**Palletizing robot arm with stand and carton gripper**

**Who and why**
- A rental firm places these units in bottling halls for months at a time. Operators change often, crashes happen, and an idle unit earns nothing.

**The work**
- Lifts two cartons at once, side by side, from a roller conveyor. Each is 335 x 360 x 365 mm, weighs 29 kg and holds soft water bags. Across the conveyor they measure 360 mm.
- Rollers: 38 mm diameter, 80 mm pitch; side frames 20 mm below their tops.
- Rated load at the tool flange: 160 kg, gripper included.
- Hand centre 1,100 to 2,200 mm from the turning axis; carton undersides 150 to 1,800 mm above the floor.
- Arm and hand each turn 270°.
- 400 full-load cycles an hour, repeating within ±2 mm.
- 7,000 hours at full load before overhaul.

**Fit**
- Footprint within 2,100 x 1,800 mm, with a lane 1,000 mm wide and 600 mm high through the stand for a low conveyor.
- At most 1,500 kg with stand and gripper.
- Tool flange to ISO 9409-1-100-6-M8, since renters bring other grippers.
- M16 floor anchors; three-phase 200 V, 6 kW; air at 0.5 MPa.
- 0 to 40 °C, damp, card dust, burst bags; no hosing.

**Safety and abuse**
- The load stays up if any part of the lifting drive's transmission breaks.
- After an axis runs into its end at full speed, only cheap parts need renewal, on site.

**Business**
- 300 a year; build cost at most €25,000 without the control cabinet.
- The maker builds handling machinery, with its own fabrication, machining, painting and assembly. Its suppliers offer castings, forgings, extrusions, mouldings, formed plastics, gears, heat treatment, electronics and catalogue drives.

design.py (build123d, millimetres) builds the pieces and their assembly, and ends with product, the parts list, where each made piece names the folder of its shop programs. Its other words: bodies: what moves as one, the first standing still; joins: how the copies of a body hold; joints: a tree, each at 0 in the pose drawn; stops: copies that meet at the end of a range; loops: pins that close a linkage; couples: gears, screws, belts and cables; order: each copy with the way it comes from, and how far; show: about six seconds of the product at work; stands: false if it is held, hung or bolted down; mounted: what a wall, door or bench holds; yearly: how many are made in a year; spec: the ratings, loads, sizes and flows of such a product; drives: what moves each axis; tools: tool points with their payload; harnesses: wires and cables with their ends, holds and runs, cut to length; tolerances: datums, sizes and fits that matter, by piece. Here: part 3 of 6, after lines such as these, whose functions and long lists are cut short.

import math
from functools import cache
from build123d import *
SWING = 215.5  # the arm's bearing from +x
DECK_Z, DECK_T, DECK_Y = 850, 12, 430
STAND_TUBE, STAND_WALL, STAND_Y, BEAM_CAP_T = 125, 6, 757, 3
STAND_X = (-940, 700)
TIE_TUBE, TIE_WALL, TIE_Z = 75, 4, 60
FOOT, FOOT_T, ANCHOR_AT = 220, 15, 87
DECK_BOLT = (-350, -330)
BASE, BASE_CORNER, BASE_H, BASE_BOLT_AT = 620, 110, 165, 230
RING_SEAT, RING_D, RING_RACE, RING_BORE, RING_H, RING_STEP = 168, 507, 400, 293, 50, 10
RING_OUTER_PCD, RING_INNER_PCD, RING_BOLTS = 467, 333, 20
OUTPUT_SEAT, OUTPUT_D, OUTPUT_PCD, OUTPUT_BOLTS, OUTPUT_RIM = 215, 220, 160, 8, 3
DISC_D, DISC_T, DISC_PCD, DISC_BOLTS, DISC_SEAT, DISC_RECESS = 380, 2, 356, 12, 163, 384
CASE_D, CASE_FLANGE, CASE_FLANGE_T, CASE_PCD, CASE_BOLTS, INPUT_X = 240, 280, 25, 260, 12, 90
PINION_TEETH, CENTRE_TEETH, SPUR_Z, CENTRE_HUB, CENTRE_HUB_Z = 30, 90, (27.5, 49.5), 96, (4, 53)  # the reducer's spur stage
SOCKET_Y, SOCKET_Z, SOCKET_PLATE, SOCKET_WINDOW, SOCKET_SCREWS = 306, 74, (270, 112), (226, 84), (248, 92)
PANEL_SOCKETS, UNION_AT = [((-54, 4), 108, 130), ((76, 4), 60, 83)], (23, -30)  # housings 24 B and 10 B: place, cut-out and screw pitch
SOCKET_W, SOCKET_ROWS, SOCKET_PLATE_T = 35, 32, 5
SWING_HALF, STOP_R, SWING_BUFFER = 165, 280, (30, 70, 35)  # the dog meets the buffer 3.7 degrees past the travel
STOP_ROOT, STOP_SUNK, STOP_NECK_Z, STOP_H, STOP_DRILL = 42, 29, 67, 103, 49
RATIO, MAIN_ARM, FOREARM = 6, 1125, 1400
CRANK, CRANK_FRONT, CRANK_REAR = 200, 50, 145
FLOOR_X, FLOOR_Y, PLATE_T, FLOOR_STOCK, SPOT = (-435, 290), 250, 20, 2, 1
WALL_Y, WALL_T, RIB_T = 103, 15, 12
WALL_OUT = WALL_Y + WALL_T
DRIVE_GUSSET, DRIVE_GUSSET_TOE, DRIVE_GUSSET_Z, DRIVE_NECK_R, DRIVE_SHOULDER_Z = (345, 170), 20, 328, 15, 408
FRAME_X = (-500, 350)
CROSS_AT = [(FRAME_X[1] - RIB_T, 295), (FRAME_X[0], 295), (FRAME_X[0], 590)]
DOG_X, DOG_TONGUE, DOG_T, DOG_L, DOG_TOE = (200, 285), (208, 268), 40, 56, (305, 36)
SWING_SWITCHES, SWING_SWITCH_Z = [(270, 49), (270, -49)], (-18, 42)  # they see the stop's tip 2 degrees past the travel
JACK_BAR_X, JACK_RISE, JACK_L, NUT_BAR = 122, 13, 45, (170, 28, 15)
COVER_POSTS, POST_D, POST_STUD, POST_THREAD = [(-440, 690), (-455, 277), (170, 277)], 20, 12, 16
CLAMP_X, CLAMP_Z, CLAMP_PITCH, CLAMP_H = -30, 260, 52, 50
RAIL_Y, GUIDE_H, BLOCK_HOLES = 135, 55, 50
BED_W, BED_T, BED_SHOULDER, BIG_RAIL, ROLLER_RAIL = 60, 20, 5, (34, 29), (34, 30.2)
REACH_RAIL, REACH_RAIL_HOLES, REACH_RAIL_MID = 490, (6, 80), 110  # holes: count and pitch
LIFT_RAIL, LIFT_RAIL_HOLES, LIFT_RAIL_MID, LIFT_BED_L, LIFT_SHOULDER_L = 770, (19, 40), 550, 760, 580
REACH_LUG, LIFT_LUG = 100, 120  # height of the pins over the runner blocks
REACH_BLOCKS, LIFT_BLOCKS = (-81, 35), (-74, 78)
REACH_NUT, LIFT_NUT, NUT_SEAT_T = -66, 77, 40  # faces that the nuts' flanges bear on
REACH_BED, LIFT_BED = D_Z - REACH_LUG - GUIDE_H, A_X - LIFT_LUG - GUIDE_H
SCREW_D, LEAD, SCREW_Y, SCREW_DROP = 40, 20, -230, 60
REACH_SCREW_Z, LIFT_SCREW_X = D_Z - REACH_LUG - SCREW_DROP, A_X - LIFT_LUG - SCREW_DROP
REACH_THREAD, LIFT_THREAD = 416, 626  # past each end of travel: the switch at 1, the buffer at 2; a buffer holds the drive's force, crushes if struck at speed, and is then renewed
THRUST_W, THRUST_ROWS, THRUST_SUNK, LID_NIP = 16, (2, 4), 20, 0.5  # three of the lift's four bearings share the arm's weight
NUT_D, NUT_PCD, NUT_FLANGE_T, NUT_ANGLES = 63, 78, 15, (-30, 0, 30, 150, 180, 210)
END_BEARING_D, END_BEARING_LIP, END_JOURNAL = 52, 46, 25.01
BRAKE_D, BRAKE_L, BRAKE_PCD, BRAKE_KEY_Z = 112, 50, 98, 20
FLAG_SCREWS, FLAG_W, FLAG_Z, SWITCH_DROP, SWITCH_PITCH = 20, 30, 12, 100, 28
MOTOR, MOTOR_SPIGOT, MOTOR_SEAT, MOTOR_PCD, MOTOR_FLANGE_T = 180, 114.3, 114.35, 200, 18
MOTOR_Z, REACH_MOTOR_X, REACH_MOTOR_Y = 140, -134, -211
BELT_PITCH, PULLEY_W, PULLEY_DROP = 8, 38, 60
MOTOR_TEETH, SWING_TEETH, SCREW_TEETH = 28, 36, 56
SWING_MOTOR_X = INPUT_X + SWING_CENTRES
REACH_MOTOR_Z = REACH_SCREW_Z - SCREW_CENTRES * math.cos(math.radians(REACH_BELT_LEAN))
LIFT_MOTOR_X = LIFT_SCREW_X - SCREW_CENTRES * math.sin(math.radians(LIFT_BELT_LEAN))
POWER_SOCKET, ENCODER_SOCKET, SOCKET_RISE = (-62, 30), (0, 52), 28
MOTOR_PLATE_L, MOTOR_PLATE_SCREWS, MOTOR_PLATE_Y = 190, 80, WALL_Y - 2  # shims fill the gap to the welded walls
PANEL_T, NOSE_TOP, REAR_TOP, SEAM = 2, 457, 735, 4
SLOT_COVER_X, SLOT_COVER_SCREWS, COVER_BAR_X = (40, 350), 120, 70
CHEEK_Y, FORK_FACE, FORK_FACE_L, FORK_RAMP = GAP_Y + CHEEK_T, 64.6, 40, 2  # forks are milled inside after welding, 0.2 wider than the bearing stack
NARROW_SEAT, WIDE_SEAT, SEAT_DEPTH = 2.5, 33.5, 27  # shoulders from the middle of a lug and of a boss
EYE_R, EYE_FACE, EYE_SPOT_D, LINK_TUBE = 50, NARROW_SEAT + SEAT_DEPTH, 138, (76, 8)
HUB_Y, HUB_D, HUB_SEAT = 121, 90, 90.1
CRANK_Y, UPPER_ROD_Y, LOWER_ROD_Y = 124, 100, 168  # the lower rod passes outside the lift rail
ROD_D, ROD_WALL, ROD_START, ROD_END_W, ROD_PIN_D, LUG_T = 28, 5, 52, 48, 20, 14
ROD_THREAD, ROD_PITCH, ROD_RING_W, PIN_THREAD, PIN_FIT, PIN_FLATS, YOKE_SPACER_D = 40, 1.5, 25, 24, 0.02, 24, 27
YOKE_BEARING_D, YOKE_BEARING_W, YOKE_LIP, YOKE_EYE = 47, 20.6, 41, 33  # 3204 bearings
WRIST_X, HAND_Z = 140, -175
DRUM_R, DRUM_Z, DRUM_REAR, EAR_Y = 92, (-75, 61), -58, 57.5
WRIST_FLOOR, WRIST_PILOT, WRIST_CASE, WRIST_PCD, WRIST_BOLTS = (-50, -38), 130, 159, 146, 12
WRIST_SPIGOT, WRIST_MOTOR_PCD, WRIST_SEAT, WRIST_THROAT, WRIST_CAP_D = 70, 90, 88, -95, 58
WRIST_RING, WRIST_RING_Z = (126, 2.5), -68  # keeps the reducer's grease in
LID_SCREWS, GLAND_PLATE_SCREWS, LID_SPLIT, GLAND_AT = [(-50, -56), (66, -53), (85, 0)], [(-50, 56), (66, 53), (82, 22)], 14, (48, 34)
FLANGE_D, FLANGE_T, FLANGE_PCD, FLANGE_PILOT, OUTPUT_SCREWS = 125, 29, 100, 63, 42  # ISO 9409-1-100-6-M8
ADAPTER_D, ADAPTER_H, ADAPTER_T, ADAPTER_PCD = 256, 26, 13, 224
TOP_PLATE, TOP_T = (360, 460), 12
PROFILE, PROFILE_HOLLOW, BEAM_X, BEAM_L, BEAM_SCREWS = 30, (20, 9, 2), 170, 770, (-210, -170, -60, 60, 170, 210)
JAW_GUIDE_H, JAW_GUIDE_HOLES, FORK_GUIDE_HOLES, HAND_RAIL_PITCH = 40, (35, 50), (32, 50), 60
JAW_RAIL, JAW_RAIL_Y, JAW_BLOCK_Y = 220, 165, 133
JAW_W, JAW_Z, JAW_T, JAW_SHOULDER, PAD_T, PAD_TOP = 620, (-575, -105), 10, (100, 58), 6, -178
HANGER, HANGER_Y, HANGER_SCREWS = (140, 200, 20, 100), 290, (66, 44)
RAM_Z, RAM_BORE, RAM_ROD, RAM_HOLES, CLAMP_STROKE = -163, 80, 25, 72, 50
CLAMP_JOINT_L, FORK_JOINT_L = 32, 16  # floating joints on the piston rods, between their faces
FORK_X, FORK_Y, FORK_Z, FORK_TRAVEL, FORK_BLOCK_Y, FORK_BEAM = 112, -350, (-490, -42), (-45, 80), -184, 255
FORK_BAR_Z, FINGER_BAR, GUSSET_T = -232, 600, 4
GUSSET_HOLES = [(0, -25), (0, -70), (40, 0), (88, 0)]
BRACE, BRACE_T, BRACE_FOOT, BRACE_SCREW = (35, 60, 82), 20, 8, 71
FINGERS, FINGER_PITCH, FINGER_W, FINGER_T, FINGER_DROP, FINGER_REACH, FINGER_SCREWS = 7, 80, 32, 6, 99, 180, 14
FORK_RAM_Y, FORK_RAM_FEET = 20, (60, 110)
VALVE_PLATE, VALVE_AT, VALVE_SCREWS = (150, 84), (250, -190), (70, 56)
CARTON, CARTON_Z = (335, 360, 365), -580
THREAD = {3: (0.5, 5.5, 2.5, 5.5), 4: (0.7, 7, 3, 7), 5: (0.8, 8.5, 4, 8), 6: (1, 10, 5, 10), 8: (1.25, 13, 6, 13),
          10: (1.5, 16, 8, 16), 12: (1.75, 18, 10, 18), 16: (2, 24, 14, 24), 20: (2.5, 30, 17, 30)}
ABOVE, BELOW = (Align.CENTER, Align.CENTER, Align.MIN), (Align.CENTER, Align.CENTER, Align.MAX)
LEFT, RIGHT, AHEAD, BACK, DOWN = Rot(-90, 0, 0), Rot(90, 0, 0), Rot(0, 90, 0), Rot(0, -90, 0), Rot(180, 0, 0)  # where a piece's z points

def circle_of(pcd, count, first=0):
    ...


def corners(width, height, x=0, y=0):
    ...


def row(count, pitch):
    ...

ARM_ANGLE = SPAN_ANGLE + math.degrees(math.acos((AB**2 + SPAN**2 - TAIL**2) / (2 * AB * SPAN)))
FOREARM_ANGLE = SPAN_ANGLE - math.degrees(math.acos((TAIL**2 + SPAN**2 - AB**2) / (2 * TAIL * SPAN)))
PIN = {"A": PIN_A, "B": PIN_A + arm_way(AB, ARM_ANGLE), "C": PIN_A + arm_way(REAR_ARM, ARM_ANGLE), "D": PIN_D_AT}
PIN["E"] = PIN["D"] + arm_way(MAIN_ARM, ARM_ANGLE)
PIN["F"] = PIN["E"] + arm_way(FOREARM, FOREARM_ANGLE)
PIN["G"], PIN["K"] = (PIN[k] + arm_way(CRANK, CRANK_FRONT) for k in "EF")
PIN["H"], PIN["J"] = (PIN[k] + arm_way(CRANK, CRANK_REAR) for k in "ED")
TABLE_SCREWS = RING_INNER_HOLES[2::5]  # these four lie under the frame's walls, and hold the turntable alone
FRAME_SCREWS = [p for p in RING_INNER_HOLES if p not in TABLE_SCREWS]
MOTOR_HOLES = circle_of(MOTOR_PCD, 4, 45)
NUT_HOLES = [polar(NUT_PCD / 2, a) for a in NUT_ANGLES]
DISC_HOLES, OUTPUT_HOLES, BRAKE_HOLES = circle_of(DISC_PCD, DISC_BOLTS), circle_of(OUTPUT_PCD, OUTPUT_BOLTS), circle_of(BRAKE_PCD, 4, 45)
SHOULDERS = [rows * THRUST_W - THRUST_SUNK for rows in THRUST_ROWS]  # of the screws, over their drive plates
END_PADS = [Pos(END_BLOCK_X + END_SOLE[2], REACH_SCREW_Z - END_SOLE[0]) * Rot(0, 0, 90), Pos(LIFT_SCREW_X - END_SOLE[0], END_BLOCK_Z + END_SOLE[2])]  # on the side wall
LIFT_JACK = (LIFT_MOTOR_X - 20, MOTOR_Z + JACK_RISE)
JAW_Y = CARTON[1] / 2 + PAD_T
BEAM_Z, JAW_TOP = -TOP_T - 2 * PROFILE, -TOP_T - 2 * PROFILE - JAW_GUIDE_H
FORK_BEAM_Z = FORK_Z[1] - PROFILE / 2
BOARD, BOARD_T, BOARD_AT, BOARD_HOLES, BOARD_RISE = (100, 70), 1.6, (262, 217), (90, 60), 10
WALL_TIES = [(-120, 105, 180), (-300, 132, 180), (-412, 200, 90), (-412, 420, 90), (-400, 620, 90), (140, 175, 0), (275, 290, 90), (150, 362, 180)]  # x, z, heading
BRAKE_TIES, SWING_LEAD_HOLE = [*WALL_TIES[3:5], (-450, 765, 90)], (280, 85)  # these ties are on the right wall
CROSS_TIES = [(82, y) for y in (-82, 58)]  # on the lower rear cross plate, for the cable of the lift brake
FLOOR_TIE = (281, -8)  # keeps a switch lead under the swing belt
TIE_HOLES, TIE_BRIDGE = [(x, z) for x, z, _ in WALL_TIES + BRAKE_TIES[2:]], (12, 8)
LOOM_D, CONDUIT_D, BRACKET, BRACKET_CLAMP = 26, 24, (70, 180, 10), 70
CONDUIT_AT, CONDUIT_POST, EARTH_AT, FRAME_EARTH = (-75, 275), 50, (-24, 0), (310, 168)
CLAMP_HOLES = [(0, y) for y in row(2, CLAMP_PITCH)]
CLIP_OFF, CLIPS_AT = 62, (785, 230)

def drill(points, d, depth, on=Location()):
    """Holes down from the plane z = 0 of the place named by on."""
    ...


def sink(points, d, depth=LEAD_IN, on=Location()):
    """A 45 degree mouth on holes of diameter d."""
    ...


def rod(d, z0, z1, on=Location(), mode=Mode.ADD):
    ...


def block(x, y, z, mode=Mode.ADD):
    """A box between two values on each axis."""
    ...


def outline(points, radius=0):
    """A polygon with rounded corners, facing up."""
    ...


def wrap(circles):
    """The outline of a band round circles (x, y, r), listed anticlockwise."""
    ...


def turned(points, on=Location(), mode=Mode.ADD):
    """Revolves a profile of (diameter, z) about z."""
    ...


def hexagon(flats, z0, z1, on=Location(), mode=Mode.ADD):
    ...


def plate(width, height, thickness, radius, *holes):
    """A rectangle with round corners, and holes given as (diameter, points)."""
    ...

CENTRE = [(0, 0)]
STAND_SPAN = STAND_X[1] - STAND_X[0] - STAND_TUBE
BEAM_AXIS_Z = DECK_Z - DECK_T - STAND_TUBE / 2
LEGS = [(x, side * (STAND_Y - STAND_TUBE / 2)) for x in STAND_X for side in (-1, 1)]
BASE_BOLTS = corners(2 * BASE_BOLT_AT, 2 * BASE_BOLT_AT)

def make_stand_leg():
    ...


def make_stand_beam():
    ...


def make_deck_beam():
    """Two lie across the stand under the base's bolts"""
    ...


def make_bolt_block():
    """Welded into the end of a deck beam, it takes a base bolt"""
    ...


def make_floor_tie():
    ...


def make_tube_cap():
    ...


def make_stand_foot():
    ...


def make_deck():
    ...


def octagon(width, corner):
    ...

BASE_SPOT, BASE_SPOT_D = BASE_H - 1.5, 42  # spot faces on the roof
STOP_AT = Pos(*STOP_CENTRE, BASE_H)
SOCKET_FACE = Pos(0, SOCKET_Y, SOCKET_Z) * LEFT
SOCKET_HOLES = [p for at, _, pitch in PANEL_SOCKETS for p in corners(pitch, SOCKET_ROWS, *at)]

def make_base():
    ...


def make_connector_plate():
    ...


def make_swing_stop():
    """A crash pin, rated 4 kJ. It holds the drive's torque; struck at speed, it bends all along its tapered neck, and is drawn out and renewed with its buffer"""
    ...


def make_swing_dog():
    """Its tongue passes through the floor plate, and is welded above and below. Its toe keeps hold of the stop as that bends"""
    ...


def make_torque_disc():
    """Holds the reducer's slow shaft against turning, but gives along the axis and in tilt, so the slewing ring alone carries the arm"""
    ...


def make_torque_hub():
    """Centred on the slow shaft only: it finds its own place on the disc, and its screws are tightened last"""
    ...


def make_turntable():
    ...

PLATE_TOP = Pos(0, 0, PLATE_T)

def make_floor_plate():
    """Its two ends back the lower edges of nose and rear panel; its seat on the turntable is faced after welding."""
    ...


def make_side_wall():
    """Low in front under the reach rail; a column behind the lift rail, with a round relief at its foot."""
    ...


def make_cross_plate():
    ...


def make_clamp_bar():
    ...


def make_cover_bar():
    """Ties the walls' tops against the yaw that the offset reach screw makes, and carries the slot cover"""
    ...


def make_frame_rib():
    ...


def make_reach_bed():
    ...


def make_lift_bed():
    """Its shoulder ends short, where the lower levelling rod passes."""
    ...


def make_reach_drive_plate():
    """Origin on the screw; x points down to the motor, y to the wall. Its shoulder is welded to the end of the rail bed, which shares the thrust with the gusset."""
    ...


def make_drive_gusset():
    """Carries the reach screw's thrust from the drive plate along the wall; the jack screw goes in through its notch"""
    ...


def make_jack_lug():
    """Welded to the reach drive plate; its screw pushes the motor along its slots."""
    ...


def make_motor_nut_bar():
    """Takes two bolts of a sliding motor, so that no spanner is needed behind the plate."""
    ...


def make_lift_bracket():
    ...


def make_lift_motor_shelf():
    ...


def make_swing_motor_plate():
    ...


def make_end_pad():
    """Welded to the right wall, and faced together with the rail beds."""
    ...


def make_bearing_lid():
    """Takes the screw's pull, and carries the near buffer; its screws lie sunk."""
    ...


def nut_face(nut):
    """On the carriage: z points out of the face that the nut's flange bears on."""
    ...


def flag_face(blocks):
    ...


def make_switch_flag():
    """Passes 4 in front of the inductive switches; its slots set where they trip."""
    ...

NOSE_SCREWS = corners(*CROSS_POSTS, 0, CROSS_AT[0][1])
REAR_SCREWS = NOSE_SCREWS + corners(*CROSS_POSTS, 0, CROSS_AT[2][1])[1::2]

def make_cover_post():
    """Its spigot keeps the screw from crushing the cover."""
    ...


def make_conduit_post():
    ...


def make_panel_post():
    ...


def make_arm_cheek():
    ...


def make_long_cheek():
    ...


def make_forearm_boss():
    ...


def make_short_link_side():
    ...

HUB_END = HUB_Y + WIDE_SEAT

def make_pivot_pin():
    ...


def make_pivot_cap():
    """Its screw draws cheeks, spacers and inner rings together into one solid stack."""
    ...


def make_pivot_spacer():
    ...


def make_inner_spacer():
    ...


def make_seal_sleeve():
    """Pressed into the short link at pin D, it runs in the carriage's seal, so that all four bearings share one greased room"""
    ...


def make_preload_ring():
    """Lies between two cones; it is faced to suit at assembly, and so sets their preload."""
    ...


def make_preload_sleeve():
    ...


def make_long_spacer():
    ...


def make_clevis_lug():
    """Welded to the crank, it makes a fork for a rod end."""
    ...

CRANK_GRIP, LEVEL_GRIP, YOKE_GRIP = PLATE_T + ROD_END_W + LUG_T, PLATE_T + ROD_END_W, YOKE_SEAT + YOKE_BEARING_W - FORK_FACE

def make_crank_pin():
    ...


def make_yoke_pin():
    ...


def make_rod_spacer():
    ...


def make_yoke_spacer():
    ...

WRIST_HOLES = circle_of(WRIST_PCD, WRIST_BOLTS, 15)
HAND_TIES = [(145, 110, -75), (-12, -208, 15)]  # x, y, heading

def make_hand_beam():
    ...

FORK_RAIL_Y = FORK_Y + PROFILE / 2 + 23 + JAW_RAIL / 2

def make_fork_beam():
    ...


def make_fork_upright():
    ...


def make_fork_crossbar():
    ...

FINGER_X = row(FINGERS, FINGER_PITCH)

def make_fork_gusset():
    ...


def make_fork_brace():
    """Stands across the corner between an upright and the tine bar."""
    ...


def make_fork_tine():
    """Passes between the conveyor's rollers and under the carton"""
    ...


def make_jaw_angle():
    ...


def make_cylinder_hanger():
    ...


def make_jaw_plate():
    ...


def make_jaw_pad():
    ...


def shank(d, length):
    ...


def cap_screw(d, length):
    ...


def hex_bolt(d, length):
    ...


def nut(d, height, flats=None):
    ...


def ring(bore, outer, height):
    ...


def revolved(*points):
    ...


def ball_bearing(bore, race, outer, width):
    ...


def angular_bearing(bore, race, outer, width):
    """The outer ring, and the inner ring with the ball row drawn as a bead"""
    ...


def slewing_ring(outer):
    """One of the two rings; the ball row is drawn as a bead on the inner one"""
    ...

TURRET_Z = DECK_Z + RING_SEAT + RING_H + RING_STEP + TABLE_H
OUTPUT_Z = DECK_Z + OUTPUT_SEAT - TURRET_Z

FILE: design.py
def swing_reducer_case():
    with BuildPart() as part:
        turned([(200.1, -52), (CASE_D - 2, -52), (CASE_D - 0.04, -51), (CASE_D - 0.04, 0), (CASE_FLANGE, 0), (CASE_FLANGE, CASE_FLANGE_T), (208, CASE_FLANGE_T), (204, 56), (72.1, 56), (72.1, 50), (190, 50), (190, 22), (200.1, 22)])
        rod(CENTRE_HUB + 0.06, 50, CENTRE_HUB_Z[1] + 0.05, mode=Mode.SUBTRACT)
        rod(66, CASE_FLANGE_T, 58, Pos(INPUT_X, 0))
        rod(54, 27, 50, Pos(INPUT_X, 0), Mode.SUBTRACT)
        rod(30.06, 50, 58, Pos(INPUT_X, 0), Mode.SUBTRACT)
        drill(circle_of(CASE_PCD, CASE_BOLTS, 15), 11, CASE_FLANGE_T, Pos(0, 0, CASE_FLANGE_T))
    return part.part


def swing_reducer_output():
    """The slow shaft, with the tube that guards the cables in its bore."""
    with BuildPart() as part:
        turned([(74, OUTPUT_Z), (OUTPUT_D - 2, OUTPUT_Z), (OUTPUT_D - 0.04, OUTPUT_Z + 1), (OUTPUT_D - 0.04, -52.5), (200, -52.5), (200, 21.5), (72, 21.5), (72, 106), (66, 106), (64, 100), (64, OUTPUT_Z + 8)])
        add(Pos(0, 0, CENTRE_HUB_Z[0] - 0.05) * ring(72, CENTRE_HUB + 0.06, SPUR_Z[0]), mode=Mode.SUBTRACT)
        drill(OUTPUT_HOLES, 16, 32, Pos(0, 0, OUTPUT_Z) * DOWN)
    return part.part


PINION_D, CENTRE_GEAR_D = (2 * INPUT_X * teeth / (PINION_TEETH + CENTRE_TEETH) - 0.1 for teeth in (PINION_TEETH, CENTRE_TEETH))


def swing_centre_gear():
    """Turns round the guard tube: the pinion drives its wheel, and its hub drives the crankshafts in the slow shaft. Teeth are left out"""
    with BuildPart() as part:
        rod(CENTRE_HUB, *CENTRE_HUB_Z)
        rod(CENTRE_GEAR_D, *SPUR_Z)
        rod(74, *CENTRE_HUB_Z, mode=Mode.SUBTRACT)
    return part.part


def key(d, z0, z1, play=0, mode=Mode.ADD):
    """A DIN 6885 key on a shaft of diameter d, or its way in the hub."""
    width = {19: 6, 25: 8, 35: 10}[d] + play
    block((d / 2 - 4, d / 2 + 3 + 6 * play), (-width / 2, width / 2), (z0, z1), mode)


SHAFT_THREAD, SHAFT_END = 28, PULLEY_W / 2 - 0.5  # a driven shaft ends inside its pulley, so the end washer clamps this to the shoulder
INPUT_TOP, MOTOR_SHAFT = MOTOR_Z - PULLEY_DROP + SHAFT_END, PULLEY_DROP + PULLEY_W / 2

def swing_reducer_input():
    low = MOTOR_Z - MOTOR_SHAFT
    with BuildPart() as part:
        turned([(0, SPUR_Z[0]), (PINION_D, SPUR_Z[0]), (PINION_D, SPUR_Z[1]), (30, SPUR_Z[1]), (30, low), (25, low), (25, INPUT_TOP), (0, INPUT_TOP)])
        key(25, low + 3, low + 35)
        drill(CENTRE, 10, SHAFT_THREAD, Pos(0, 0, INPUT_TOP))
    return part.part


@cache
def servo_stator(length, plug):
    """Flange face at z = 0, the shaft below it; brake and encoder behind, with two angled sockets."""
    with BuildPart() as part:
        extrude(outline(octagon(MOTOR, 14)), MOTOR_FLANGE_T)
        extrude(outline(octagon(172, 50), 4), length)
        rod(MOTOR_SPIGOT, -3.2, 0)
        rod(84, length, length + 40)
        for (x, y), d in ((POWER_SOCKET, plug), (ENCODER_SOCKET, 21)):
            block((x - d / 2, x + d / 2), (y - 42, y - 12), (length, length + SOCKET_RISE + d / 2))
            rod(d - 3, -12, 0, Pos(x, y, length + SOCKET_RISE) * LEFT)
        turned([(0, -4), (35.06, -4), (35.06, 20), (102, 20), (102, length - 50), (30.06, length - 50), (30.06, length - 34), (122, length - 34), (122, length - 24), (30.06, length - 24), (30.06, length + 21), (0, length + 21)], mode=Mode.SUBTRACT)
        drill(MOTOR_HOLES, 13.5, MOTOR_FLANGE_T, Pos(0, 0, MOTOR_FLANGE_T))
    return part.part


@cache
def servo_rotor(length):
    with BuildPart() as part:
        turned([(0, -MOTOR_SHAFT), (33, -MOTOR_SHAFT), (35, 1 - MOTOR_SHAFT), (35, 20.5), (100, 20.5), (100, length - 50.5), (30, length - 50.5), (30, length - 33.5), (120, length - 33.5), (120, length - 24.5), (30, length - 24.5), (30, length + 20), (0, length + 20)])
        key(35, -75, -25)
        drill(CENTRE, 12, SHAFT_THREAD, Pos(0, 0, -MOTOR_SHAFT) * DOWN)
    return part.part


def tip_radius(teeth):
    return teeth * BELT_PITCH / math.tau - 0.7


@cache
def pulley(teeth, bore, side):
    """8M, 38 wide, with a keyway and a set screw opposite it. The two of a drive have one flange each, on opposite sides, so the belt slides on slack."""
    r, half = tip_radius(teeth), PULLEY_W / 2
    with BuildPart() as part:
        with BuildSketch():
            Circle(r)
            with PolarLocations(r - 0.8, teeth):
                Circle(2.6, mode=Mode.SUBTRACT)
        extrude(amount=half, both=True)
        rod(2 * r + 6, *sorted((side * half, side * (half - 1.5))))
        rod(bore + 0.02, -half, half, mode=Mode.SUBTRACT)
        key(bore, -half, half, 0.05, Mode.SUBTRACT)
        rod(8, 0, r + 1, BACK, Mode.SUBTRACT)
    return part.part


def belt(teeth, centres):
    """The driven pulley at the origin, the motor's on +x; its teeth are left out"""
    loop = [wrap([(0, 0, tip_radius(teeth) + t), (centres, 0, tip_radius(MOTOR_TEETH) + t)]) for t in (2.6, 0.02)]
    with BuildPart() as part:
        extrude(loop[0], 15, both=True)
        extrude(loop[1], 15, both=True, mode=Mode.SUBTRACT)
    return part.part


SCREW_PULLEYS = [-shoulder - PULLEY_DROP for shoulder in SHOULDERS]


def ball_screw(thread, pulley_z, braked):
    """z = 0 at the shoulder for the fixed bearings; the ball track is left out"""
    low, step, brake_z = pulley_z - SHAFT_END, pulley_z + PULLEY_W / 2, thread + PLATE_T + BRAKE_KEY_Z
    high = brake_z + 19 if braked else thread + 19
    with BuildPart() as part:
        turned([(0, low), (25, low), (25, step), (30, step), (30, 0), (SCREW_D, 0), (SCREW_D, thread + 2.5), (END_JOURNAL, thread + 2.5), (END_JOURNAL, high - 1), (23, high), (0, high)])
        drill(CENTRE, 10, SHAFT_THREAD, Pos(0, 0, low) * DOWN)
        for z in [pulley_z] + [brake_z] * braked:
            key(25, z - 16, z + 16, mode=Mode.SUBTRACT)
    return part.part


def shaft_key():
    with BuildPart() as part:
        key(25, -16, 16)
    return part.part


BRAKE_SOCKET = (-BRAKE_D / 2 - 8, 0, 36)


def screw_brake():
    """Shuts with the motor's brake, and holds the arm up without belt and pulleys; its spigot enters the end bearing's seat."""
    spigot = END_BEARING_D - 0.04
    with BuildPart() as part:
        rod(10, 0, -BRAKE_SOCKET[0], Pos(0, 0, BRAKE_SOCKET[2]) * BACK)
        turned([(0, -2.3), (spigot, -2.3), (spigot, 0), (BRAKE_D, 0), (BRAKE_D, BRAKE_L - 1), (BRAKE_D - 2, BRAKE_L), (0, BRAKE_L)])
        rod(42, -3, BRAKE_L - 4, mode=Mode.SUBTRACT)
        rod(88, 7.9, 20.1, mode=Mode.SUBTRACT)
        drill(BRAKE_HOLES, 6.6, BRAKE_L, Pos(0, 0, BRAKE_L))
    return part.part


def screw_brake_hub():
    with BuildPart() as part:
        rod(40, BRAKE_KEY_Z - 17, BRAKE_KEY_Z + 17)
        rod(86, 8, 20)
        rod(25.03, 0, BRAKE_L, mode=Mode.SUBTRACT)
        key(25, 0, BRAKE_L, 0.05, Mode.SUBTRACT)
    return part.part


@cache
def ball_nut():
    """z = 0 under the flange; its grease nipple is left out"""
    with BuildPart() as part:
        turned([(SCREW_D + 0.06, 80), (NUT_D - 2, 80), (NUT_D - 0.04, 79), (NUT_D - 0.04, 0), (93, 0), (93, -NUT_FLANGE_T), (SCREW_D + 0.06, -NUT_FLANGE_T)])
        block((-50, 50), (-35, 35), (-20, 90), Mode.INTERSECT)
        drill(NUT_HOLES, 9, NUT_FLANGE_T)
    return part.part


def shaft_nut():
    with BuildPart() as part:
        add(ring(30, 45, 12))
        with PolarLocations(22.5, 4):
            Box(4, 5, 30, mode=Mode.SUBTRACT)
    return part.part


def rail_section(width, height, play=0):
    half = [(width / 2, 0), (width / 2, 0.3 * height), (0.36 * width, 0.45 * height), (0.36 * width, 0.6 * height), (width / 2, 0.75 * height), (width / 2, 0.9 * height), (0.42 * width, height + play)]
    return outline([(y + play, z) for y, z in half] + [(-y - play, z) for y, z in half[::-1]])


MIDDLE_RAIL, SMALL_RAIL, RAIL_SEAT, JAW_RAIL_SEAT, FORK_RAIL_SEAT = (23, 22), (20, 17.5), 17, 13, 9


@cache
def rail(size, length, count, pitch, screw, seat):
    holes = [(x, 0) for x in row(count, pitch)]
    with BuildPart() as part:
        extrude(Plane.YZ * rail_section(*size), length / 2, both=True)
        drill(holes, screw + 1, size[1], Pos(0, 0, size[1]))
        drill(holes, THREAD[screw][1] + 1, size[1] - seat, Pos(0, 0, size[1]))
    return part.part


@cache
def runner_block(size, length, width, height, holes, screw):
    """z = 0 on its mounting face; its grease nipple is left out"""
    with BuildPart() as part:
        block((12 - length / 2, length / 2 - 12), (-width / 2, width / 2), (-0.86 * height, 0))
        block((-length / 2, length / 2), (1 - width / 2, width / 2 - 1), (-0.86 * height, -1.5))
        extrude(Plane.YZ * Pos(0, -height) * rail_section(*size, 0.04), length, both=True, mode=Mode.SUBTRACT)
        drill(corners(*holes), screw, 1.6 * screw)
    return part.part


def rod_end_housing():
    """ISO 12240-4, series K, size 20."""
    with BuildPart() as part:
        turned([(30.06, -9), (46, -9), (50, -7), (50, 7), (46, 9), (30.06, 9), (30.06, 4.1), (38.06, 4.1), (38.06, -4.1), (30.06, -4.1)])
        turned([(0, 21), (17, 21), (20, 29), (20, 77), (18, 78), (0, 78)], AHEAD)
    return part.part


def rod_end_ring():
    half = [(ROD_PIN_D, ROD_RING_W / 2), (24.5, ROD_RING_W / 2), (30, 9), (30, 4), (38, 4)]
    return revolved(*half, *[(d, -z) for d, z in half[::-1]])


WRIST_OUT = HAND_Z + ADAPTER_H + FLANGE_T


def wrist_reducer_case():
    z, pilot = DRUM_Z[0], WRIST_PILOT - 0.04
    with BuildPart() as part:
        turned([(100.06, WRIST_OUT + 6), (pilot, WRIST_OUT + 6), (pilot, z - 20), (WRIST_CASE, z - 20), (WRIST_CASE, z), (pilot, z), (pilot, z + 18), (100.06, z + 18), (100.06, z), (108.1, z), (108.1, z - 20), (100.06, z - 20)])
        add(Pos(0, 0, WRIST_RING_Z - 1.7) * ring(WRIST_RING[0], WRIST_CASE, 3.4), mode=Mode.SUBTRACT)
        drill(WRIST_HOLES, 6.6, 20, Pos(0, 0, z))
    return part.part


def wrist_reducer_output():
    z = DRUM_Z[0]
    with BuildPart() as part:
        turned([(0, WRIST_OUT), (99, WRIST_OUT), (99.96, WRIST_OUT + 0.5), (99.96, z - 19.9), (108, z - 19.9), (108, z - 0.1), (99.96, z - 0.1), (99.96, z + 17), (29, z + 17), (29, z - 12), (0, z - 12)])
        drill(circle_of(OUTPUT_SCREWS, 6), 10, 22, Pos(0, 0, WRIST_OUT) * DOWN)
    return part.part


GEAR_HUB, GEAR_SCREW = 36, Pos(0, 0, -13.5) * BACK


def wrist_input_gear():
    with BuildPart() as part:
        turned([(0, -45), (28, -45), (28, -19), (GEAR_HUB, -19), (GEAR_HUB, -8), (19.02, -8), (19.02, -35), (0, -35)])
        key(19, -35, -8, 0.05, Mode.SUBTRACT)
        rod(5, 0, GEAR_HUB, GEAR_SCREW, Mode.SUBTRACT)
    return part.part


WRIST_MOTOR_L, WRIST_SOCKETS = 120, [(50, -28, 68), (50, -28, 52)]


def wrist_stator():
    with BuildPart() as part:
        extrude(outline(octagon(80, 3)), 8)
        extrude(outline(octagon(80, 25), 3), WRIST_MOTOR_L - 42)
        rod(WRIST_CAP_D, 0, WRIST_MOTOR_L)
        rod(WRIST_SPIGOT - 0.04, -3, 0)
        for x, y, z in WRIST_SOCKETS:
            block((38, x + 9), (y - 11, y), (z - 7, z + 7))
            block((38, 41), (y, 0), (z - 7, z + 7))
        turned([(0, -3), (19.06, -3), (19.06, 8), (48, 8), (48, 60), (12.06, 60), (12.06, 78), (0, 78)], mode=Mode.SUBTRACT)
        drill(circle_of(WRIST_MOTOR_PCD, 4, 45), 6.6, 8, Pos(0, 0, 8))
    return part.part


def wrist_rotor():
    with BuildPart() as part:
        turned([(0, -35), (19, -35), (19, 8.3), (47, 8.3), (47, 59.7), (12, 59.7), (12, 77), (0, 77)])
        key(19, -33, -10)
    return part.part


def air_cylinder(side, bore, rod_d, length):
    """Front face at z = 0, the rod toward +z."""
    with BuildPart() as part:
        with BuildSketch():
            RectangleRounded(side, side, side / 9)
            with PolarLocations(side / 2, 4), GridLocations(1, side / 3, 1, 2):
                Rectangle(6, side / 14, mode=Mode.SUBTRACT)  # switch slots
        extrude(amount=-length)
        turned([(0, 0), (rod_d + 0.06, 0), (rod_d + 0.06, -20), (bore + 0.06, -20), (bore + 0.06, 12 - length), (0, 12 - length)], mode=Mode.SUBTRACT)
    return part.part


CLAMP_RAM_L, FORK_RAM_L = 132, 175
CLAMP_ROD, FORK_ROD = HANGER_Y - JAW_Y - JAW_T - CLAMP_JOINT_L, FORK_RAM_Y - FORK_Y - PROFILE / 2 - FORK_BEAM - FORK_JOINT_L
CLAMP_PORTS, FORK_PORTS = [(-12, 56, -40), (12, 56, -112)], [(0, -31, -14), (0, -31, 10 - FORK_RAM_L)]


def clamp_cylinder():
    barrel = air_cylinder(96, RAM_BORE, RAM_ROD, CLAMP_RAM_L)
    with BuildPart() as part:
        add(barrel)
        drill(corners(RAM_HOLES, RAM_HOLES), 10, 18)
        for x, y, z in CLAMP_PORTS:
            block((x - 7, x + 7), (44, y + 8), (z - 8, z + 8))  # elbows with speed controls and piloted check valves
    return part.part


def fork_cylinder():
    barrel, rise = air_cylinder(45, 32, 12, FORK_RAM_L), -TOP_T - FORK_BEAM_Z
    with BuildPart() as part:
        add(barrel)
        for z in row(2, FORK_RAM_FEET[1]):
            block((-22, 22), (19, rise), (z - 73, z - 57))
            block((-37, 37), (rise - 6, rise), (z - 73, z - 57))
        drill(corners(*FORK_RAM_FEET, 0, 65), 5.5, 6, Pos(0, rise, 0) * LEFT)
        for x, y, z in FORK_PORTS:
            block((x - 7, x + 7), (y - 6, -19), (z - 6, z + 6))
    return part.part


def piston(bore, rod_d, out, front, back, thread):
    return revolved((0, back), (bore, back), (bore, front), (rod_d, front), (rod_d, out), (thread, out), (thread, out - 24), (0, out - 24))


def floating_joint(length, d, stud, depth, case, case_l):
    """Its stud goes into a piston rod at z = 0. A ball that slides in the case keeps a guided slide from bending the rod; drawn as one piece"""
    with BuildPart() as part:
        turned([(0, 0)] + shank(d, stud))
        hexagon(THREAD[d][3], 0, length - case_l)
        rod(case, length - case_l, length)
        drill(CENTRE, d, depth, Pos(0, 0, length))
    return part.part


def plunger():
    """z = 0 on the jaw plate's back; the carton holds its tip in, and is pushed off the pad when the jaw opens."""
    with BuildPart() as part:
        turned([(0, -JAW_T - PAD_T), (10, -JAW_T - PAD_T), (10, -JAW_T), (16, -JAW_T), (16, 14), (38, 14), (38, 17), (20, 17), (20, 58), (11, 58), (11, 78), (0, 78)])
        hexagon(27, 17, 27)
        hexagon(22, 44, 53)
    return part.part


def profile_cap():
    with BuildPart() as part:
        with BuildSketch():
            RectangleRounded(PROFILE, 2 * PROFILE, 2)
        extrude(amount=3)
        with BuildSketch():
            RectangleRounded(*PROFILE_HOLLOW)
        extrude(amount=-8)
    return part.part


def valve_terminal():
    with BuildPart() as part:
        block((-42, 42), (-36, 36), (-22, 0))
        for x in (-12, 12):
            block((x - 9, x + 9), (-34, 34), (-46, -22))
        drill(corners(*VALVE_SCREWS), 5, 10)
    return part.part


def photo_switch():
    with BuildPart() as part:
        block((-15, 15), (-7, 7), (-6, 0))
        block((-5.5, 5.5), (-7, 7), (-40, 0))
        drill([(-10, 0), (10, 0)], 4.5, 6)
    return part.part


def limit_switch():
    with BuildPart() as part:
        Box(40, 40, 10, align=ABOVE)
        rod(28, 10, 49)
        drill([(k, k) for k in row(2, SWITCH_PITCH)], 5.5, 10, Pos(0, 0, 10))
    return part.part


def barrel_switch():
    return revolved((0, SWING_SWITCH_Z[0]), (18, SWING_SWITCH_Z[0]), (18, SWING_SWITCH_Z[1] - 6), (10, SWING_SWITCH_Z[1]), (0, SWING_SWITCH_Z[1]))


def panel_socket(length, pitch):
    with BuildPart() as part:
        Box(pitch + 10, SOCKET_W + 8, 4, align=ABOVE)
        block(row(2, length - 2), row(2, SOCKET_W - 1), (-10, 0))
        block(row(2, pitch - 10), row(2, SOCKET_W + 7), (4, 28))
        fillet(part.edges().filter_by(Axis.Z), 3)
        drill(corners(pitch, SOCKET_ROWS), 4.5, 4, Pos(0, 0, 4))
        block(row(2, length), row(2, SOCKET_W), (16, 28), Mode.SUBTRACT)
    return part.part


def air_union():
    with BuildPart() as part:
        rod(16, -14, 22)
        hexagon(21, 0, 7)
        rod(6, -14, 22, mode=Mode.SUBTRACT)
    return part.part


def hand_connector():
    """An elbow on the wrist's front that passes air and signals; its outlet points along -x."""
    with BuildPart() as part:
        rod(24, -12, 0)
        block((-2, 8), (-8, 8), (-34, -12))
        rod(36, 0, 4)
        rod(28, 4, 22)
        rod(30, -15, 40, Pos(0, 0, 21) * BACK)
        rod(34, 30, 40, Pos(0, 0, 21) * BACK)
    return part.part


def grease_nipple():
    with BuildPart() as part:
        turned([(0, -6), (8, -6), (8, 0), (6, 0), (4.5, 6), (6.5, 8), (4, 10), (0, 10)])
        hexagon(9, 0, 3)
    return part.part


def cable_clamp(bore):
    """Lies on z = 0, and the bundle runs along x; its two halves are drawn as one"""
    with BuildPart() as part:
        Box(30, CLAMP_PITCH + 16, CLAMP_H, align=ABOVE)
        rod(bore, -20, 20, Pos(0, 0, -CLAMP_X) * AHEAD, Mode.SUBTRACT)
        for way in (AHEAD, BACK):
            sink(CENTRE, bore, 3, Pos(0, 0, -CLAMP_X) * way * Pos(0, 0, 15))
        drill(CLAMP_HOLES, 9, CLAMP_H, Pos(0, 0, CLAMP_H))
    return part.part


def tie_mount():
    """A screw at the origin, and a bridge for the tie ahead of it; the bundle runs along x."""
    x, top = TIE_BRIDGE
    with BuildPart() as part:
        block((-7, x), (-7, 7), (0, 3))
        block((x - 6, x + 6), (-7, 7), (0, top))
        block((x - 3.5, x + 3.5), (-7, 7), (2.5, top - 2), Mode.SUBTRACT)
        drill(CENTRE, 5.5, 3, Pos(0, 0, 3))
    return part.part


def twin_clip():
    """One ring grips a levelling rod, which lies on z; the other holds the conduit."""
    with BuildPart() as part:
        with BuildSketch():
            Rectangle(4, CLIP_OFF, align=(Align.CENTER, Align.MIN))
            for y, d in ((0, ROD_D), (CLIP_OFF, CONDUIT_D)):
                with Locations((0, y)):
                    Circle(d / 2 + 2)
                    Circle(d / 2, mode=Mode.SUBTRACT)
        extrude(amount=8, both=True)
    return part.part


GLAND_H = 22


def conduit_gland():
    return revolved((21, -10), (25, -10), (25, 0), (36, 0), (36, GLAND_H - 2), (33, GLAND_H), (CONDUIT_D, GLAND_H), (CONDUIT_D, 2), (21, 2))


def board_spacer():
    with BuildPart() as part:
        hexagon(5.5, 0, BOARD_RISE)
        rod(3, -6, 0)
        drill(CENTRE, 3, 7, Pos(0, 0, BOARD_RISE))
    return part.part


# ---------------------------------------------------------------- places

TURRET = Pos(0, 0, TURRET_Z) * Rot(0, 0, SWING)
ON_DECK = Pos(0, 0, DECK_Z)
SIDES = (LEFT, RIGHT)


def link(pin, angle=0, y=0):
    """x along the link from that pin."""
    return TURRET * Pos(PIN[pin] + (0, y, 0)) * Rot(0, -angle, 0)


def spots(on, points, z=0):
    return [on * Pos(x, y, z) for x, y in points]


def both_sides(on, y):
    return [on * side * Pos(0, 0, y) for side in SIDES]


def on_left_wall(points, out=0):
    return [TURRET * Pos(x, WALL_OUT + out, z) * LEFT for x, z in points]


MAIN, REAR_LINK, FORE, SHORT = link("D", ARM_ANGLE), link("A", ARM_ANGLE), link("C", FOREARM_ANGLE), link("B", FOREARM_ANGLE)
LOWER, UPPER, YOKE = link("J", ARM_ANGLE, LOWER_ROD_Y), link("G", FOREARM_ANGLE, UPPER_ROD_Y), link("K", FOREARM_ANGLE)
WRIST = link("F") * Pos(WRIST_X, 0, 0)
SPINDLE = WRIST * Rot(0, 0, -SWING)
HAND = SPINDLE * Pos(0, 0, HAND_Z)
HALF_TURN = Rot(0, 0, 180)

# Reach first, then lift
BEDS = [[middle * turn * Pos(0, RAIL_Y, 0) for turn in (Location(), HALF_TURN)] for middle in (TURRET * Pos(REACH_RAIL_MID, 0, REACH_BED), TURRET * Pos(LIFT_BED, 0, LIFT_RAIL_MID) * AHEAD)]
CARRIAGES = [link("D") * Pos(0, 0, -REACH_LUG), link("A") * AHEAD * Pos(0, 0, -LIFT_LUG)]
FLAGS = [at * flag_face(blocks) for at, blocks in zip(CARRIAGES, (REACH_BLOCKS, LIFT_BLOCKS))]
DRIVE_FACES = [TURRET * Pos(REACH_MOTOR_X, SCREW_Y, REACH_SCREW_Z) * AHEAD, TURRET * Pos(LIFT_SCREW_X, SCREW_Y, MOTOR_Z)]
SCREWS = [face * Pos(0, 0, shoulder) for face, shoulder in zip(DRIVE_FACES, SHOULDERS)]
THRUSTS = [at * Pos(0, 0, -k * THRUST_W) for at, rows in zip(SCREWS, THRUST_ROWS) for k in range(rows, 0, -1)]
FAR_ENDS = [at * Pos(0, 0, thread) for at, thread in zip(SCREWS, (REACH_THREAD, LIFT_THREAD))]
RIGHT_WALL, SCREW_BRAKE = TURRET * Pos(0, -WALL_OUT, 0) * RIGHT, FAR_ENDS[1] * PLATE_TOP
NUTS = [at * nut_face(x) * DOWN for at, x in zip(CARRIAGES, (REACH_NUT, LIFT_NUT))]

# Swing, reach, lift
INPUT = TURRET * Pos(INPUT_X, 0, 0)
MOTORS = [TURRET * Pos(SWING_MOTOR_X, 0, MOTOR_Z) * Rot(0, 0, 90), TURRET * Pos(REACH_MOTOR_X, REACH_MOTOR_Y, REACH_MOTOR_Z) * AHEAD, TURRET * Pos(LIFT_MOTOR_X, 0, MOTOR_Z)]
MOTOR_PLATE_AXES = [TURRET * Pos(SWING_MOTOR_X + x, 0, MOTOR_Z - PLATE_T / 2) * side for x in row(2, MOTOR_PLATE_SCREWS) for side in SIDES]
MOTOR_PULLEYS = [at * Pos(0, 0, -PULLEY_DROP) for at in MOTORS]
DRIVEN_PULLEYS = [INPUT * Pos(0, 0, MOTOR_Z - PULLEY_DROP) * Rot(0, 0, -90)] + [at * Pos(0, 0, z) * Rot(0, 0, 90) for at, z in zip(SCREWS, SCREW_PULLEYS)]
MOTOR_ENDS = [at * DOWN * Pos(0, 0, PULLEY_W / 2) for at in MOTOR_PULLEYS]
DRIVEN_ENDS = [at * turn * Pos(0, 0, PULLEY_W / 2) for at, turn in zip(DRIVEN_PULLEYS, (Location(), DOWN, DOWN))]
JACKS = ([TURRET * Pos(SWING_MOTOR_X - MOTOR_PLATE_L / 2, y, MOTOR_Z - PLATE_T / 2) * BACK for _, y in CLAMP_HOLES]
         + [MOTORS[1] * Pos(-MOTOR / 2, 0, JACK_RISE) * BACK, TURRET * Pos(LIFT_JACK[0], -MOTOR / 2, LIFT_JACK[1]) * RIGHT])  # the tips of the screws that tension the belts
JACK_FACES = [SWING_MOTOR_X - MOTOR_PLATE_L / 2 - JACK_BAR_X] * 2 + [2 * RIB_T, WALL_OUT - MOTOR / 2]  # from each tip to its locknut

# Pairs of taper bearings: the middle, the shoulder, the pieces that take the left and the right cup, and the bodies of cups and cones
PIVOTS = [
    (link("A"), NARROW_SEAT, ["Lift carriage-1"] * 2, "lift carriage", "rear arm"),
    (link("D"), NARROW_SEAT, ["Reach carriage-1"] * 2, "reach carriage", "main arm"),
    (link("D"), WIDE_SEAT, ["Short link side-1", "Short link side-2"], "short link", "main arm"),
    (link("B"), WIDE_SEAT, ["Short link side-1", "Short link side-2"], "short link", "rear arm"),
    (link("C"), WIDE_SEAT, ["Forearm boss-1"] * 2, "forearm", "rear arm"),
    (link("E"), WIDE_SEAT, ["Forearm boss-2"] * 2, "forearm", "main arm"),
    (link("F"), WIDE_SEAT, ["Forearm boss-3"] * 2, "forearm", "wrist"),
    (link("E", y=HUB_Y), NARROW_SEAT, ["Crank hub-1"] * 2, "crank", "main arm"),
]
RINGED, SLEEVED = (0, 1, 7), (3, 4, 5, 6)  # the pairs that have a preload ring or sleeve between their cones
TAPERS = [at for middle, seat, *_ in PIVOTS for at in both_sides(middle, seat)]
CAPS = [at for k in "ABCDF" for at in both_sides(link(k), CHEEK_Y)] + [link("E", y=HUB_END) * LEFT, link("E", y=-CHEEK_Y) * RIGHT]
PIVOT_NIPPLES = [link("D") * Pos(0, 0, EYE_R), link("A") * AHEAD * Pos(0, 0, EYE_R), SHORT * BACK * Pos(0, 0, LINK_TUBE[0] / 2)]  # the bosses of forearm and crank are packed for life
ROD_ENDS = [LOWER, LOWER * Pos(MAIN_ARM, 0, 0) * HALF_TURN, UPPER]
PIN_NUTS = [link("G", y=CRANK_Y + PLATE_T) * LEFT, link("H", y=CRANK_Y + CRANK_GRIP) * LEFT, link("J", y=CRANK_Y) * RIGHT] + [at * DOWN for at in both_sides(YOKE, FORK_FACE)]
CRANK_CHORD = (CRANK_FRONT + CRANK_REAR) / 2 - 90
COVER_BAR = TURRET * Pos(COVER_BAR_X, 0, REACH_BED - BED_T - PLATE_T)
POSTS = [TURRET * Pos(x, 0, z) * side * Pos(0, 0, WALL_OUT) for side in SIDES for x, z in COVER_POSTS]
PANEL_POSTS = [TURRET * Pos(FRAME_X[1], y, z) * AHEAD for y, z in NOSE_SCREWS] + [TURRET * Pos(FRAME_X[0], y, z) * BACK for y, z in REAR_SCREWS]
SOCKETS = spots(ON_DECK * SOCKET_FACE, [at for at, *_ in PANEL_SOCKETS] + [UNION_AT], SOCKET_PLATE_T)
LOOM_BRACKET = ON_DECK * Pos(0, SOCKET_Y - BRACKET[1] / 2, SOCKET_Z + CLAMP_X - BRACKET[2])
EARTHS = [LOOM_BRACKET * Pos(*EARTH_AT, BRACKET[2]), *on_left_wall([FRAME_EARTH])]
CLAMPS = [LOOM_BRACKET * Pos(0, -BRACKET_CLAMP, BRACKET[2]) * Rot(0, 0, -90), TURRET * Pos(CLAMP_X, 0, CLAMP_Z) * AHEAD * HALF_TURN, on_left_wall([CONDUIT_AT], CONDUIT_POST)[0] * Rot(0, 0, -90)]
CLIPS = [on * Pos(x, 0, 0) for on, x in zip((LOWER, UPPER), CLIPS_AT)]
BOARD_PLACE = on_left_wall([BOARD_AT], BOARD_RISE)[0]
GLAND = WRIST * Pos(*GLAND_AT, DRUM_Z[1] + PANEL_T)
TIE_MOUNTS = [at * Rot(0, 0, -way) for at, (*_, way) in zip(on_left_wall(TIE_HOLES), WALL_TIES)] + [RIGHT_WALL * Pos(x, z) * Rot(0, 0, way) for x, z, way in BRAKE_TIES]
TIE_MOUNTS += [TURRET * Pos(CROSS_AT[1][0], 0, CROSS_AT[1][1]) * AHEAD * Pos(x, y) * DOWN * Rot(0, 0, -90) for x, y in CROSS_TIES] + [TURRET * Pos(*FLOOR_TIE, PLATE_T) * Rot(0, 0, 90)]
FRAME_TIES = len(TIE_MOUNTS)
TIE_MOUNTS += [HAND * Pos(x, y, 0) * Rot(0, 0, way) for x, y, way in HAND_TIES] + [HAND * Pos(BEAM_X, 0, BEAM_Z) * DOWN]

# Gripper: the near end first
ENDS = [HAND, HAND * HALF_TURN]
ALONG_Y = Rot(0, 0, 90)
JAW_RAILS = [end * Pos(x, -JAW_RAIL_Y, BEAM_Z) * ALONG_Y * DOWN for end in ENDS for x in (-BEAM_X, BEAM_X)]
FORK_RAILS = [HAND * Pos(x, FORK_RAIL_Y, FORK_Z[1]) * ALONG_Y for x in (-FORK_X, FORK_X)]
JAW_ANGLES = [end * Pos(0, -JAW_Y, JAW_TOP) for end in ENDS]
JAWS = [end * Pos(0, -JAW_Y, 0) * RIGHT for end in ENDS]
HANGERS = [end * Pos(0, -HANGER_Y, -TOP_T) for end in ENDS]
CLAMP_RAM, FORK_RAM = HAND * Pos(0, -HANGER_Y, RAM_Z) * HALF_TURN * RIGHT, HAND * Pos(0, FORK_RAM_Y, FORK_BEAM_Z) * RIGHT
FORK_CORNERS = [HAND * Pos(x, FORK_Y, FORK_BEAM_Z) * Plane.YZ.location for x in (-FORK_X, FORK_X)]
CROSSBARS = [HAND * Pos(0, FORK_Y + FORK_BEAM, FORK_BEAM_Z), HAND * Pos(0, FORK_Y, FORK_BAR_Z)]
FORK_FOOT = HAND * Pos(0, FORK_Y, FORK_Z[0])
FORK_SCREWS = ([at * way * Pos(0, 0, FORK_X + PROFILE / 2) for at in CROSSBARS for way in (BACK, AHEAD)] + [FORK_FOOT * Pos(x, 0, -PROFILE) * DOWN for x in (-FORK_X, FORK_X)]
               + [CROSSBARS[0] * Pos(0, -PROFILE / 2, 0) * RIGHT])
TINES = [FORK_FOOT * Pos(x, -PROFILE / 2 - FINGER_T, 0) for x in FINGER_X]
BRACES = [FORK_FOOT * turn * Pos(PROFILE / 2 - FORK_X, BRACE_T / 2, 0) * RIGHT for turn in (Location(), HALF_TURN)]
VALVES = HAND * Pos(*VALVE_AT)
GUSSET_GRIP = PROFILE / 2 + GUSSET_T

GUSSET_BOLTS = [at * turn for corner, turn in zip(FORK_CORNERS, (DOWN, Location())) for at in spots(corner, GUSSET_HOLES)]

if __name__ == "__main__":
    leg, beam, tie, tube_cap, foot = make_stand_leg(), make_stand_beam(), make_floor_tie(), make_tube_cap(), make_stand_foot()
    wall, cross_plate, bar, rib, reach_bed, lift_bed = make_side_wall(), make_cross_plate(), make_clamp_bar(), make_frame_rib(), make_reach_bed(), make_lift_bed()
    deck_beam, bolt_block, end_pad, nut_bar, lid, flag = make_deck_beam(), make_bolt_block(), make_end_pad(), make_motor_nut_bar(), make_bearing_lid(), make_switch_flag()
    cover_post, panel_post, arm_cheek, long_cheek, boss = make_cover_post(), make_panel_post(), make_arm_cheek(), make_long_cheek(), make_forearm_boss()
    link_side, pin, cap, spacer, long_spacer = make_short_link_side(), make_pivot_pin(), make_pivot_cap(), make_pivot_spacer(), make_long_spacer()
    preload_ring, preload_sleeve, rod_spacer, inner_spacer, seal_sleeve = make_preload_ring(), make_preload_sleeve(), make_rod_spacer(), make_inner_spacer(), make_seal_sleeve()
    lug, crank_pin, yoke_pin, yoke_spacer, rod_end = make_clevis_lug(), make_crank_pin(), make_yoke_pin(), make_yoke_spacer(), rod_end_housing()
    hand_beam, fork_beam, upright, crossbar, gusset, tine = make_hand_beam(), make_fork_beam(), make_fork_upright(), make_fork_crossbar(), make_fork_gusset(), make_fork_tine()
    jaw_angle, hanger, jaw_plate, jaw_pad, brace = make_jaw_angle(), make_cylinder_hanger(), make_jaw_plate(), make_jaw_pad(), make_fork_brace()
    locknut, spring_plunger, eye, switch = shaft_nut(), plunger(), photo_switch(), limit_switch()
    ball_block, roller_block = (runner_block(size, length, 70, GUIDE_H, (BLOCK_HOLES, BLOCK_HOLES), 8) for size, length in ((BIG_RAIL, 112), (ROLLER_RAIL, 124)))
    jaw_block, fork_block = runner_block(MIDDLE_RAIL, 105, 48, JAW_GUIDE_H, JAW_GUIDE_HOLES[::-1], 6), runner_block(SMALL_RAIL, 92, 44, -TOP_T - FORK_Z[1], FORK_GUIDE_HOLES[::-1], 5)
    jaw_rail, fork_rail = rail(MIDDLE_RAIL, JAW_RAIL, 4, HAND_RAIL_PITCH, 6, JAW_RAIL_SEAT), rail(SMALL_RAIL, JAW_RAIL, 4, HAND_RAIL_PITCH, 5, FORK_RAIL_SEAT)
    thrust_bearing, end_bearing, yoke_bearing = angular_bearing(30, 47, 62, THRUST_W), ball_bearing(25, 33.6, END_BEARING_D, 15), angular_bearing(20, 30, YOKE_BEARING_D, YOKE_BEARING_W)
    loom_clamp, conduit_post, mount, clip, standoff, parallel_key = cable_clamp(LOOM_D), make_conduit_post(), tie_mount(), twin_clip(), board_spacer(), shaft_key()
    beam_cap, carton = profile_cap(), plate(*CARTON, 4)

    assembly = Compound(children=[
        *[Pos(x, y, 0) * foot for x, y in LEGS],  # Stand foot
        *[Pos(x, y, FOOT_T) * leg for x, y in LEGS],  # Stand leg
        *[Pos(x, -STAND_SPAN / 2, BEAM_AXIS_Z) * LEFT * beam for x in STAND_X],  # Stand beam
        *[Pos(STAND_X[0] + STAND_TUBE / 2, y, BEAM_AXIS_Z) * AHEAD * beam for y in row(2, 2 * DECK_Y - STAND_TUBE)],  # Stand beam
        *[Pos(x, STAND_TUBE - DECK_Y, BEAM_AXIS_Z) * LEFT * deck_beam for x in row(2, 2 * BASE_BOLT_AT)],  # Deck beam
        *[at * DOWN * bolt_block for at in spots(ON_DECK, BASE_BOLTS, -DECK_T - STAND_WALL)],  # Bolt block
        *[Pos(STAND_X[0] + STAND_TUBE / 2, y, TIE_Z) * AHEAD * tie for _, y in LEGS[:2]],  # Floor tie
        *[at * tube_cap for x in STAND_X for at in both_sides(Pos(x, 0, BEAM_AXIS_Z), STAND_SPAN / 2)],  # Tube cap
        Pos(0, 0, DECK_Z - DECK_T) * make_deck(),  # Deck-1
        ON_DECK * Pos(DECK_BOLT) * ring(10.5, 28, 4),  # Deck washer-1
        ON_DECK * Pos(*DECK_BOLT, 4) * hex_bolt(10, 14),  # Deck bolt-1

        ON_DECK * make_base(),  # Base-1
        *[at * ring(21, 37, 3) for at in spots(ON_DECK, BASE_BOLTS, BASE_SPOT)],  # Base washer
        *[at * hex_bolt(20, 220) for at in spots(ON_DECK, BASE_BOLTS, BASE_SPOT + 3)],  # Base bolt
        ON_DECK * SOCKET_FACE * make_connector_plate(),  # Connector plate-1
        *[at * cap_screw(6, 14) for at in spots(ON_DECK * SOCKET_FACE, corners(*SOCKET_SCREWS), SOCKET_PLATE_T)],  # Connector plate screw
        SOCKETS[0] * panel_socket(*PANEL_SOCKETS[0][1:]),  # Power socket-1
        SOCKETS[1] * panel_socket(*PANEL_SOCKETS[1][1:]),  # Signal socket-1
        *[at * cap_screw(4, 8) for at in spots(ON_DECK * SOCKET_FACE, SOCKET_HOLES, SOCKET_PLATE_T + 4)],  # Socket screw
        SOCKETS[2] * air_union(),  # Air union-1
        ON_DECK * STOP_AT * make_swing_stop(),  # Swing stop-1
        ON_DECK * STOP_AT * Pos(0, 0, STOP_NECK_Z) * ring(*SWING_BUFFER),  # Swing buffer-1
        ON_DECK * Pos(0, 0, DISC_SEAT) * make_torque_disc(),  # Torque disc-1
        *[at * cap_screw(10, 20) for at in spots(ON_DECK, DISC_HOLES, DISC_SEAT + DISC_T)],  # Torque disc screw
        ON_DECK * Pos(0, 0, DISC_SEAT + DISC_T) * make_torque_hub(),  # Torque hub-1
        ON_DECK * Pos(0, 0, RING_SEAT) * slewing_ring(True),  # Slewing ring outer-1
        ON_DECK * Pos(0, 0, RING_SEAT) * Rot(0, 0, SWING) * slewing_ring(False),  # Slewing ring inner-1
        *[at * cap_screw(12, 70) for at in spots(ON_DECK, circle_of(RING_OUTER_PCD, RING_BOLTS), RING_SEAT + RING_H)],  # Ring screw
        TURRET * make_turntable(),  # Turntable-1
        *[at * cap_screw(12, 70) for at in spots(TURRET, TABLE_SCREWS, -14)],  # Turntable screw
        TURRET * swing_reducer_case(),  # Swing reducer case-1
        Pos(0, 0, TURRET_Z) * swing_reducer_output(),  # Swing reducer output-1
        INPUT * Rot(0, 0, -90) * swing_reducer_input(),  # Swing reducer input-1
        TURRET * swing_centre_gear(),  # Swing centre gear-1
        *[at * cap_screw(10, 45) for at in spots(TURRET, circle_of(CASE_PCD, CASE_BOLTS, 15), CASE_FLANGE_T)],  # Reducer case screw
        *[at * ring(17, 30, 3) for at in spots(ON_DECK, OUTPUT_HOLES, DISC_SEAT - 3)],  # Reducer output washer
        *[at * DOWN * cap_screw(16, 80) for at in spots(ON_DECK, OUTPUT_HOLES, DISC_SEAT - 3)],  # Reducer output screw

        TURRET * make_floor_plate(),  # Floor plate-1
        *[TURRET * Pos(0, y, 0) * RIGHT * wall for y in (WALL_OUT, -WALL_Y)],  # Side wall
        *[TURRET * Pos(x, 0, z) * AHEAD * cross_plate for x, z in CROSS_AT],  # Cross plate
        TURRET * Pos(CLAMP_X - RIB_T, 0, CLAMP_Z) * AHEAD * bar,  # Clamp bar-1
        COVER_BAR * make_cover_bar(),  # Cover bar-1
        TURRET * Pos(JACK_BAR_X, 0, MOTOR_Z - PLATE_T / 2) * AHEAD * bar,  # Jack bar-1
        JACKS[2] * Pos(0, 0, RIB_T) * make_jack_lug(),  # Jack lug-1
        *[RIGHT_WALL * at * end_pad for at in END_PADS],  # End pad
        *[at * reach_bed for at in BEDS[0]],  # Reach bed
        *[at * lift_bed for at in BEDS[1]],  # Lift bed
        DRIVE_FACES[0] * Pos(0, 0, -PLATE_T) * make_reach_drive_plate(),  # Reach drive plate-1
        TURRET * Pos(REACH_MOTOR_X, -WALL_OUT, DRIVE_GUSSET_Z) * make_drive_gusset(),  # Drive gusset-1
        DRIVE_FACES[1] * Pos(0, 0, -PLATE_T) * make_lift_bracket(),  # Lift bracket-1
        *[TURRET * Pos(x, y, MOTOR_Z / 2) * AHEAD * rib for x, y in ((-432, -196), (-253, -WALL_OUT - 50))],  # Frame rib
        MOTORS[2] * Pos(0, 0, -PLATE_T) * make_lift_motor_shelf(),  # Lift motor shelf-1
        TURRET * Pos(0, DOG_T / 2, 0) * RIGHT * make_swing_dog(),  # Swing dog-1
        *[at * barrel_switch() for at in spots(TURRET, SWING_SWITCHES)],  # Swing switch
        *[at * nut(18, 4, 24) for z in (PLATE_T, -FLOOR_STOCK - 4) for at in spots(TURRET, SWING_SWITCHES, z)],  # Swing switch nut
        *[at * cap_screw(12, 100) for at in spots(TURRET, FRAME_SCREWS, PLATE_T)],  # Frame screw

        TURRET * Pos(SWING_MOTOR_X, 0, MOTOR_Z - PLATE_T) * make_swing_motor_plate(),  # Swing motor plate-1
        *[at * Pos(0, 0, MOTOR_PLATE_Y) * ring(10.5, 20, 2) for at in MOTOR_PLATE_AXES],  # Motor plate shim
        *[at * Pos(0, 0, WALL_OUT) * ring(10.5, 20, 2) for at in MOTOR_PLATE_AXES],  # Motor plate washer
        *[at * Pos(0, 0, WALL_OUT + 2) * cap_screw(10, 35) for at in MOTOR_PLATE_AXES],  # Motor plate screw
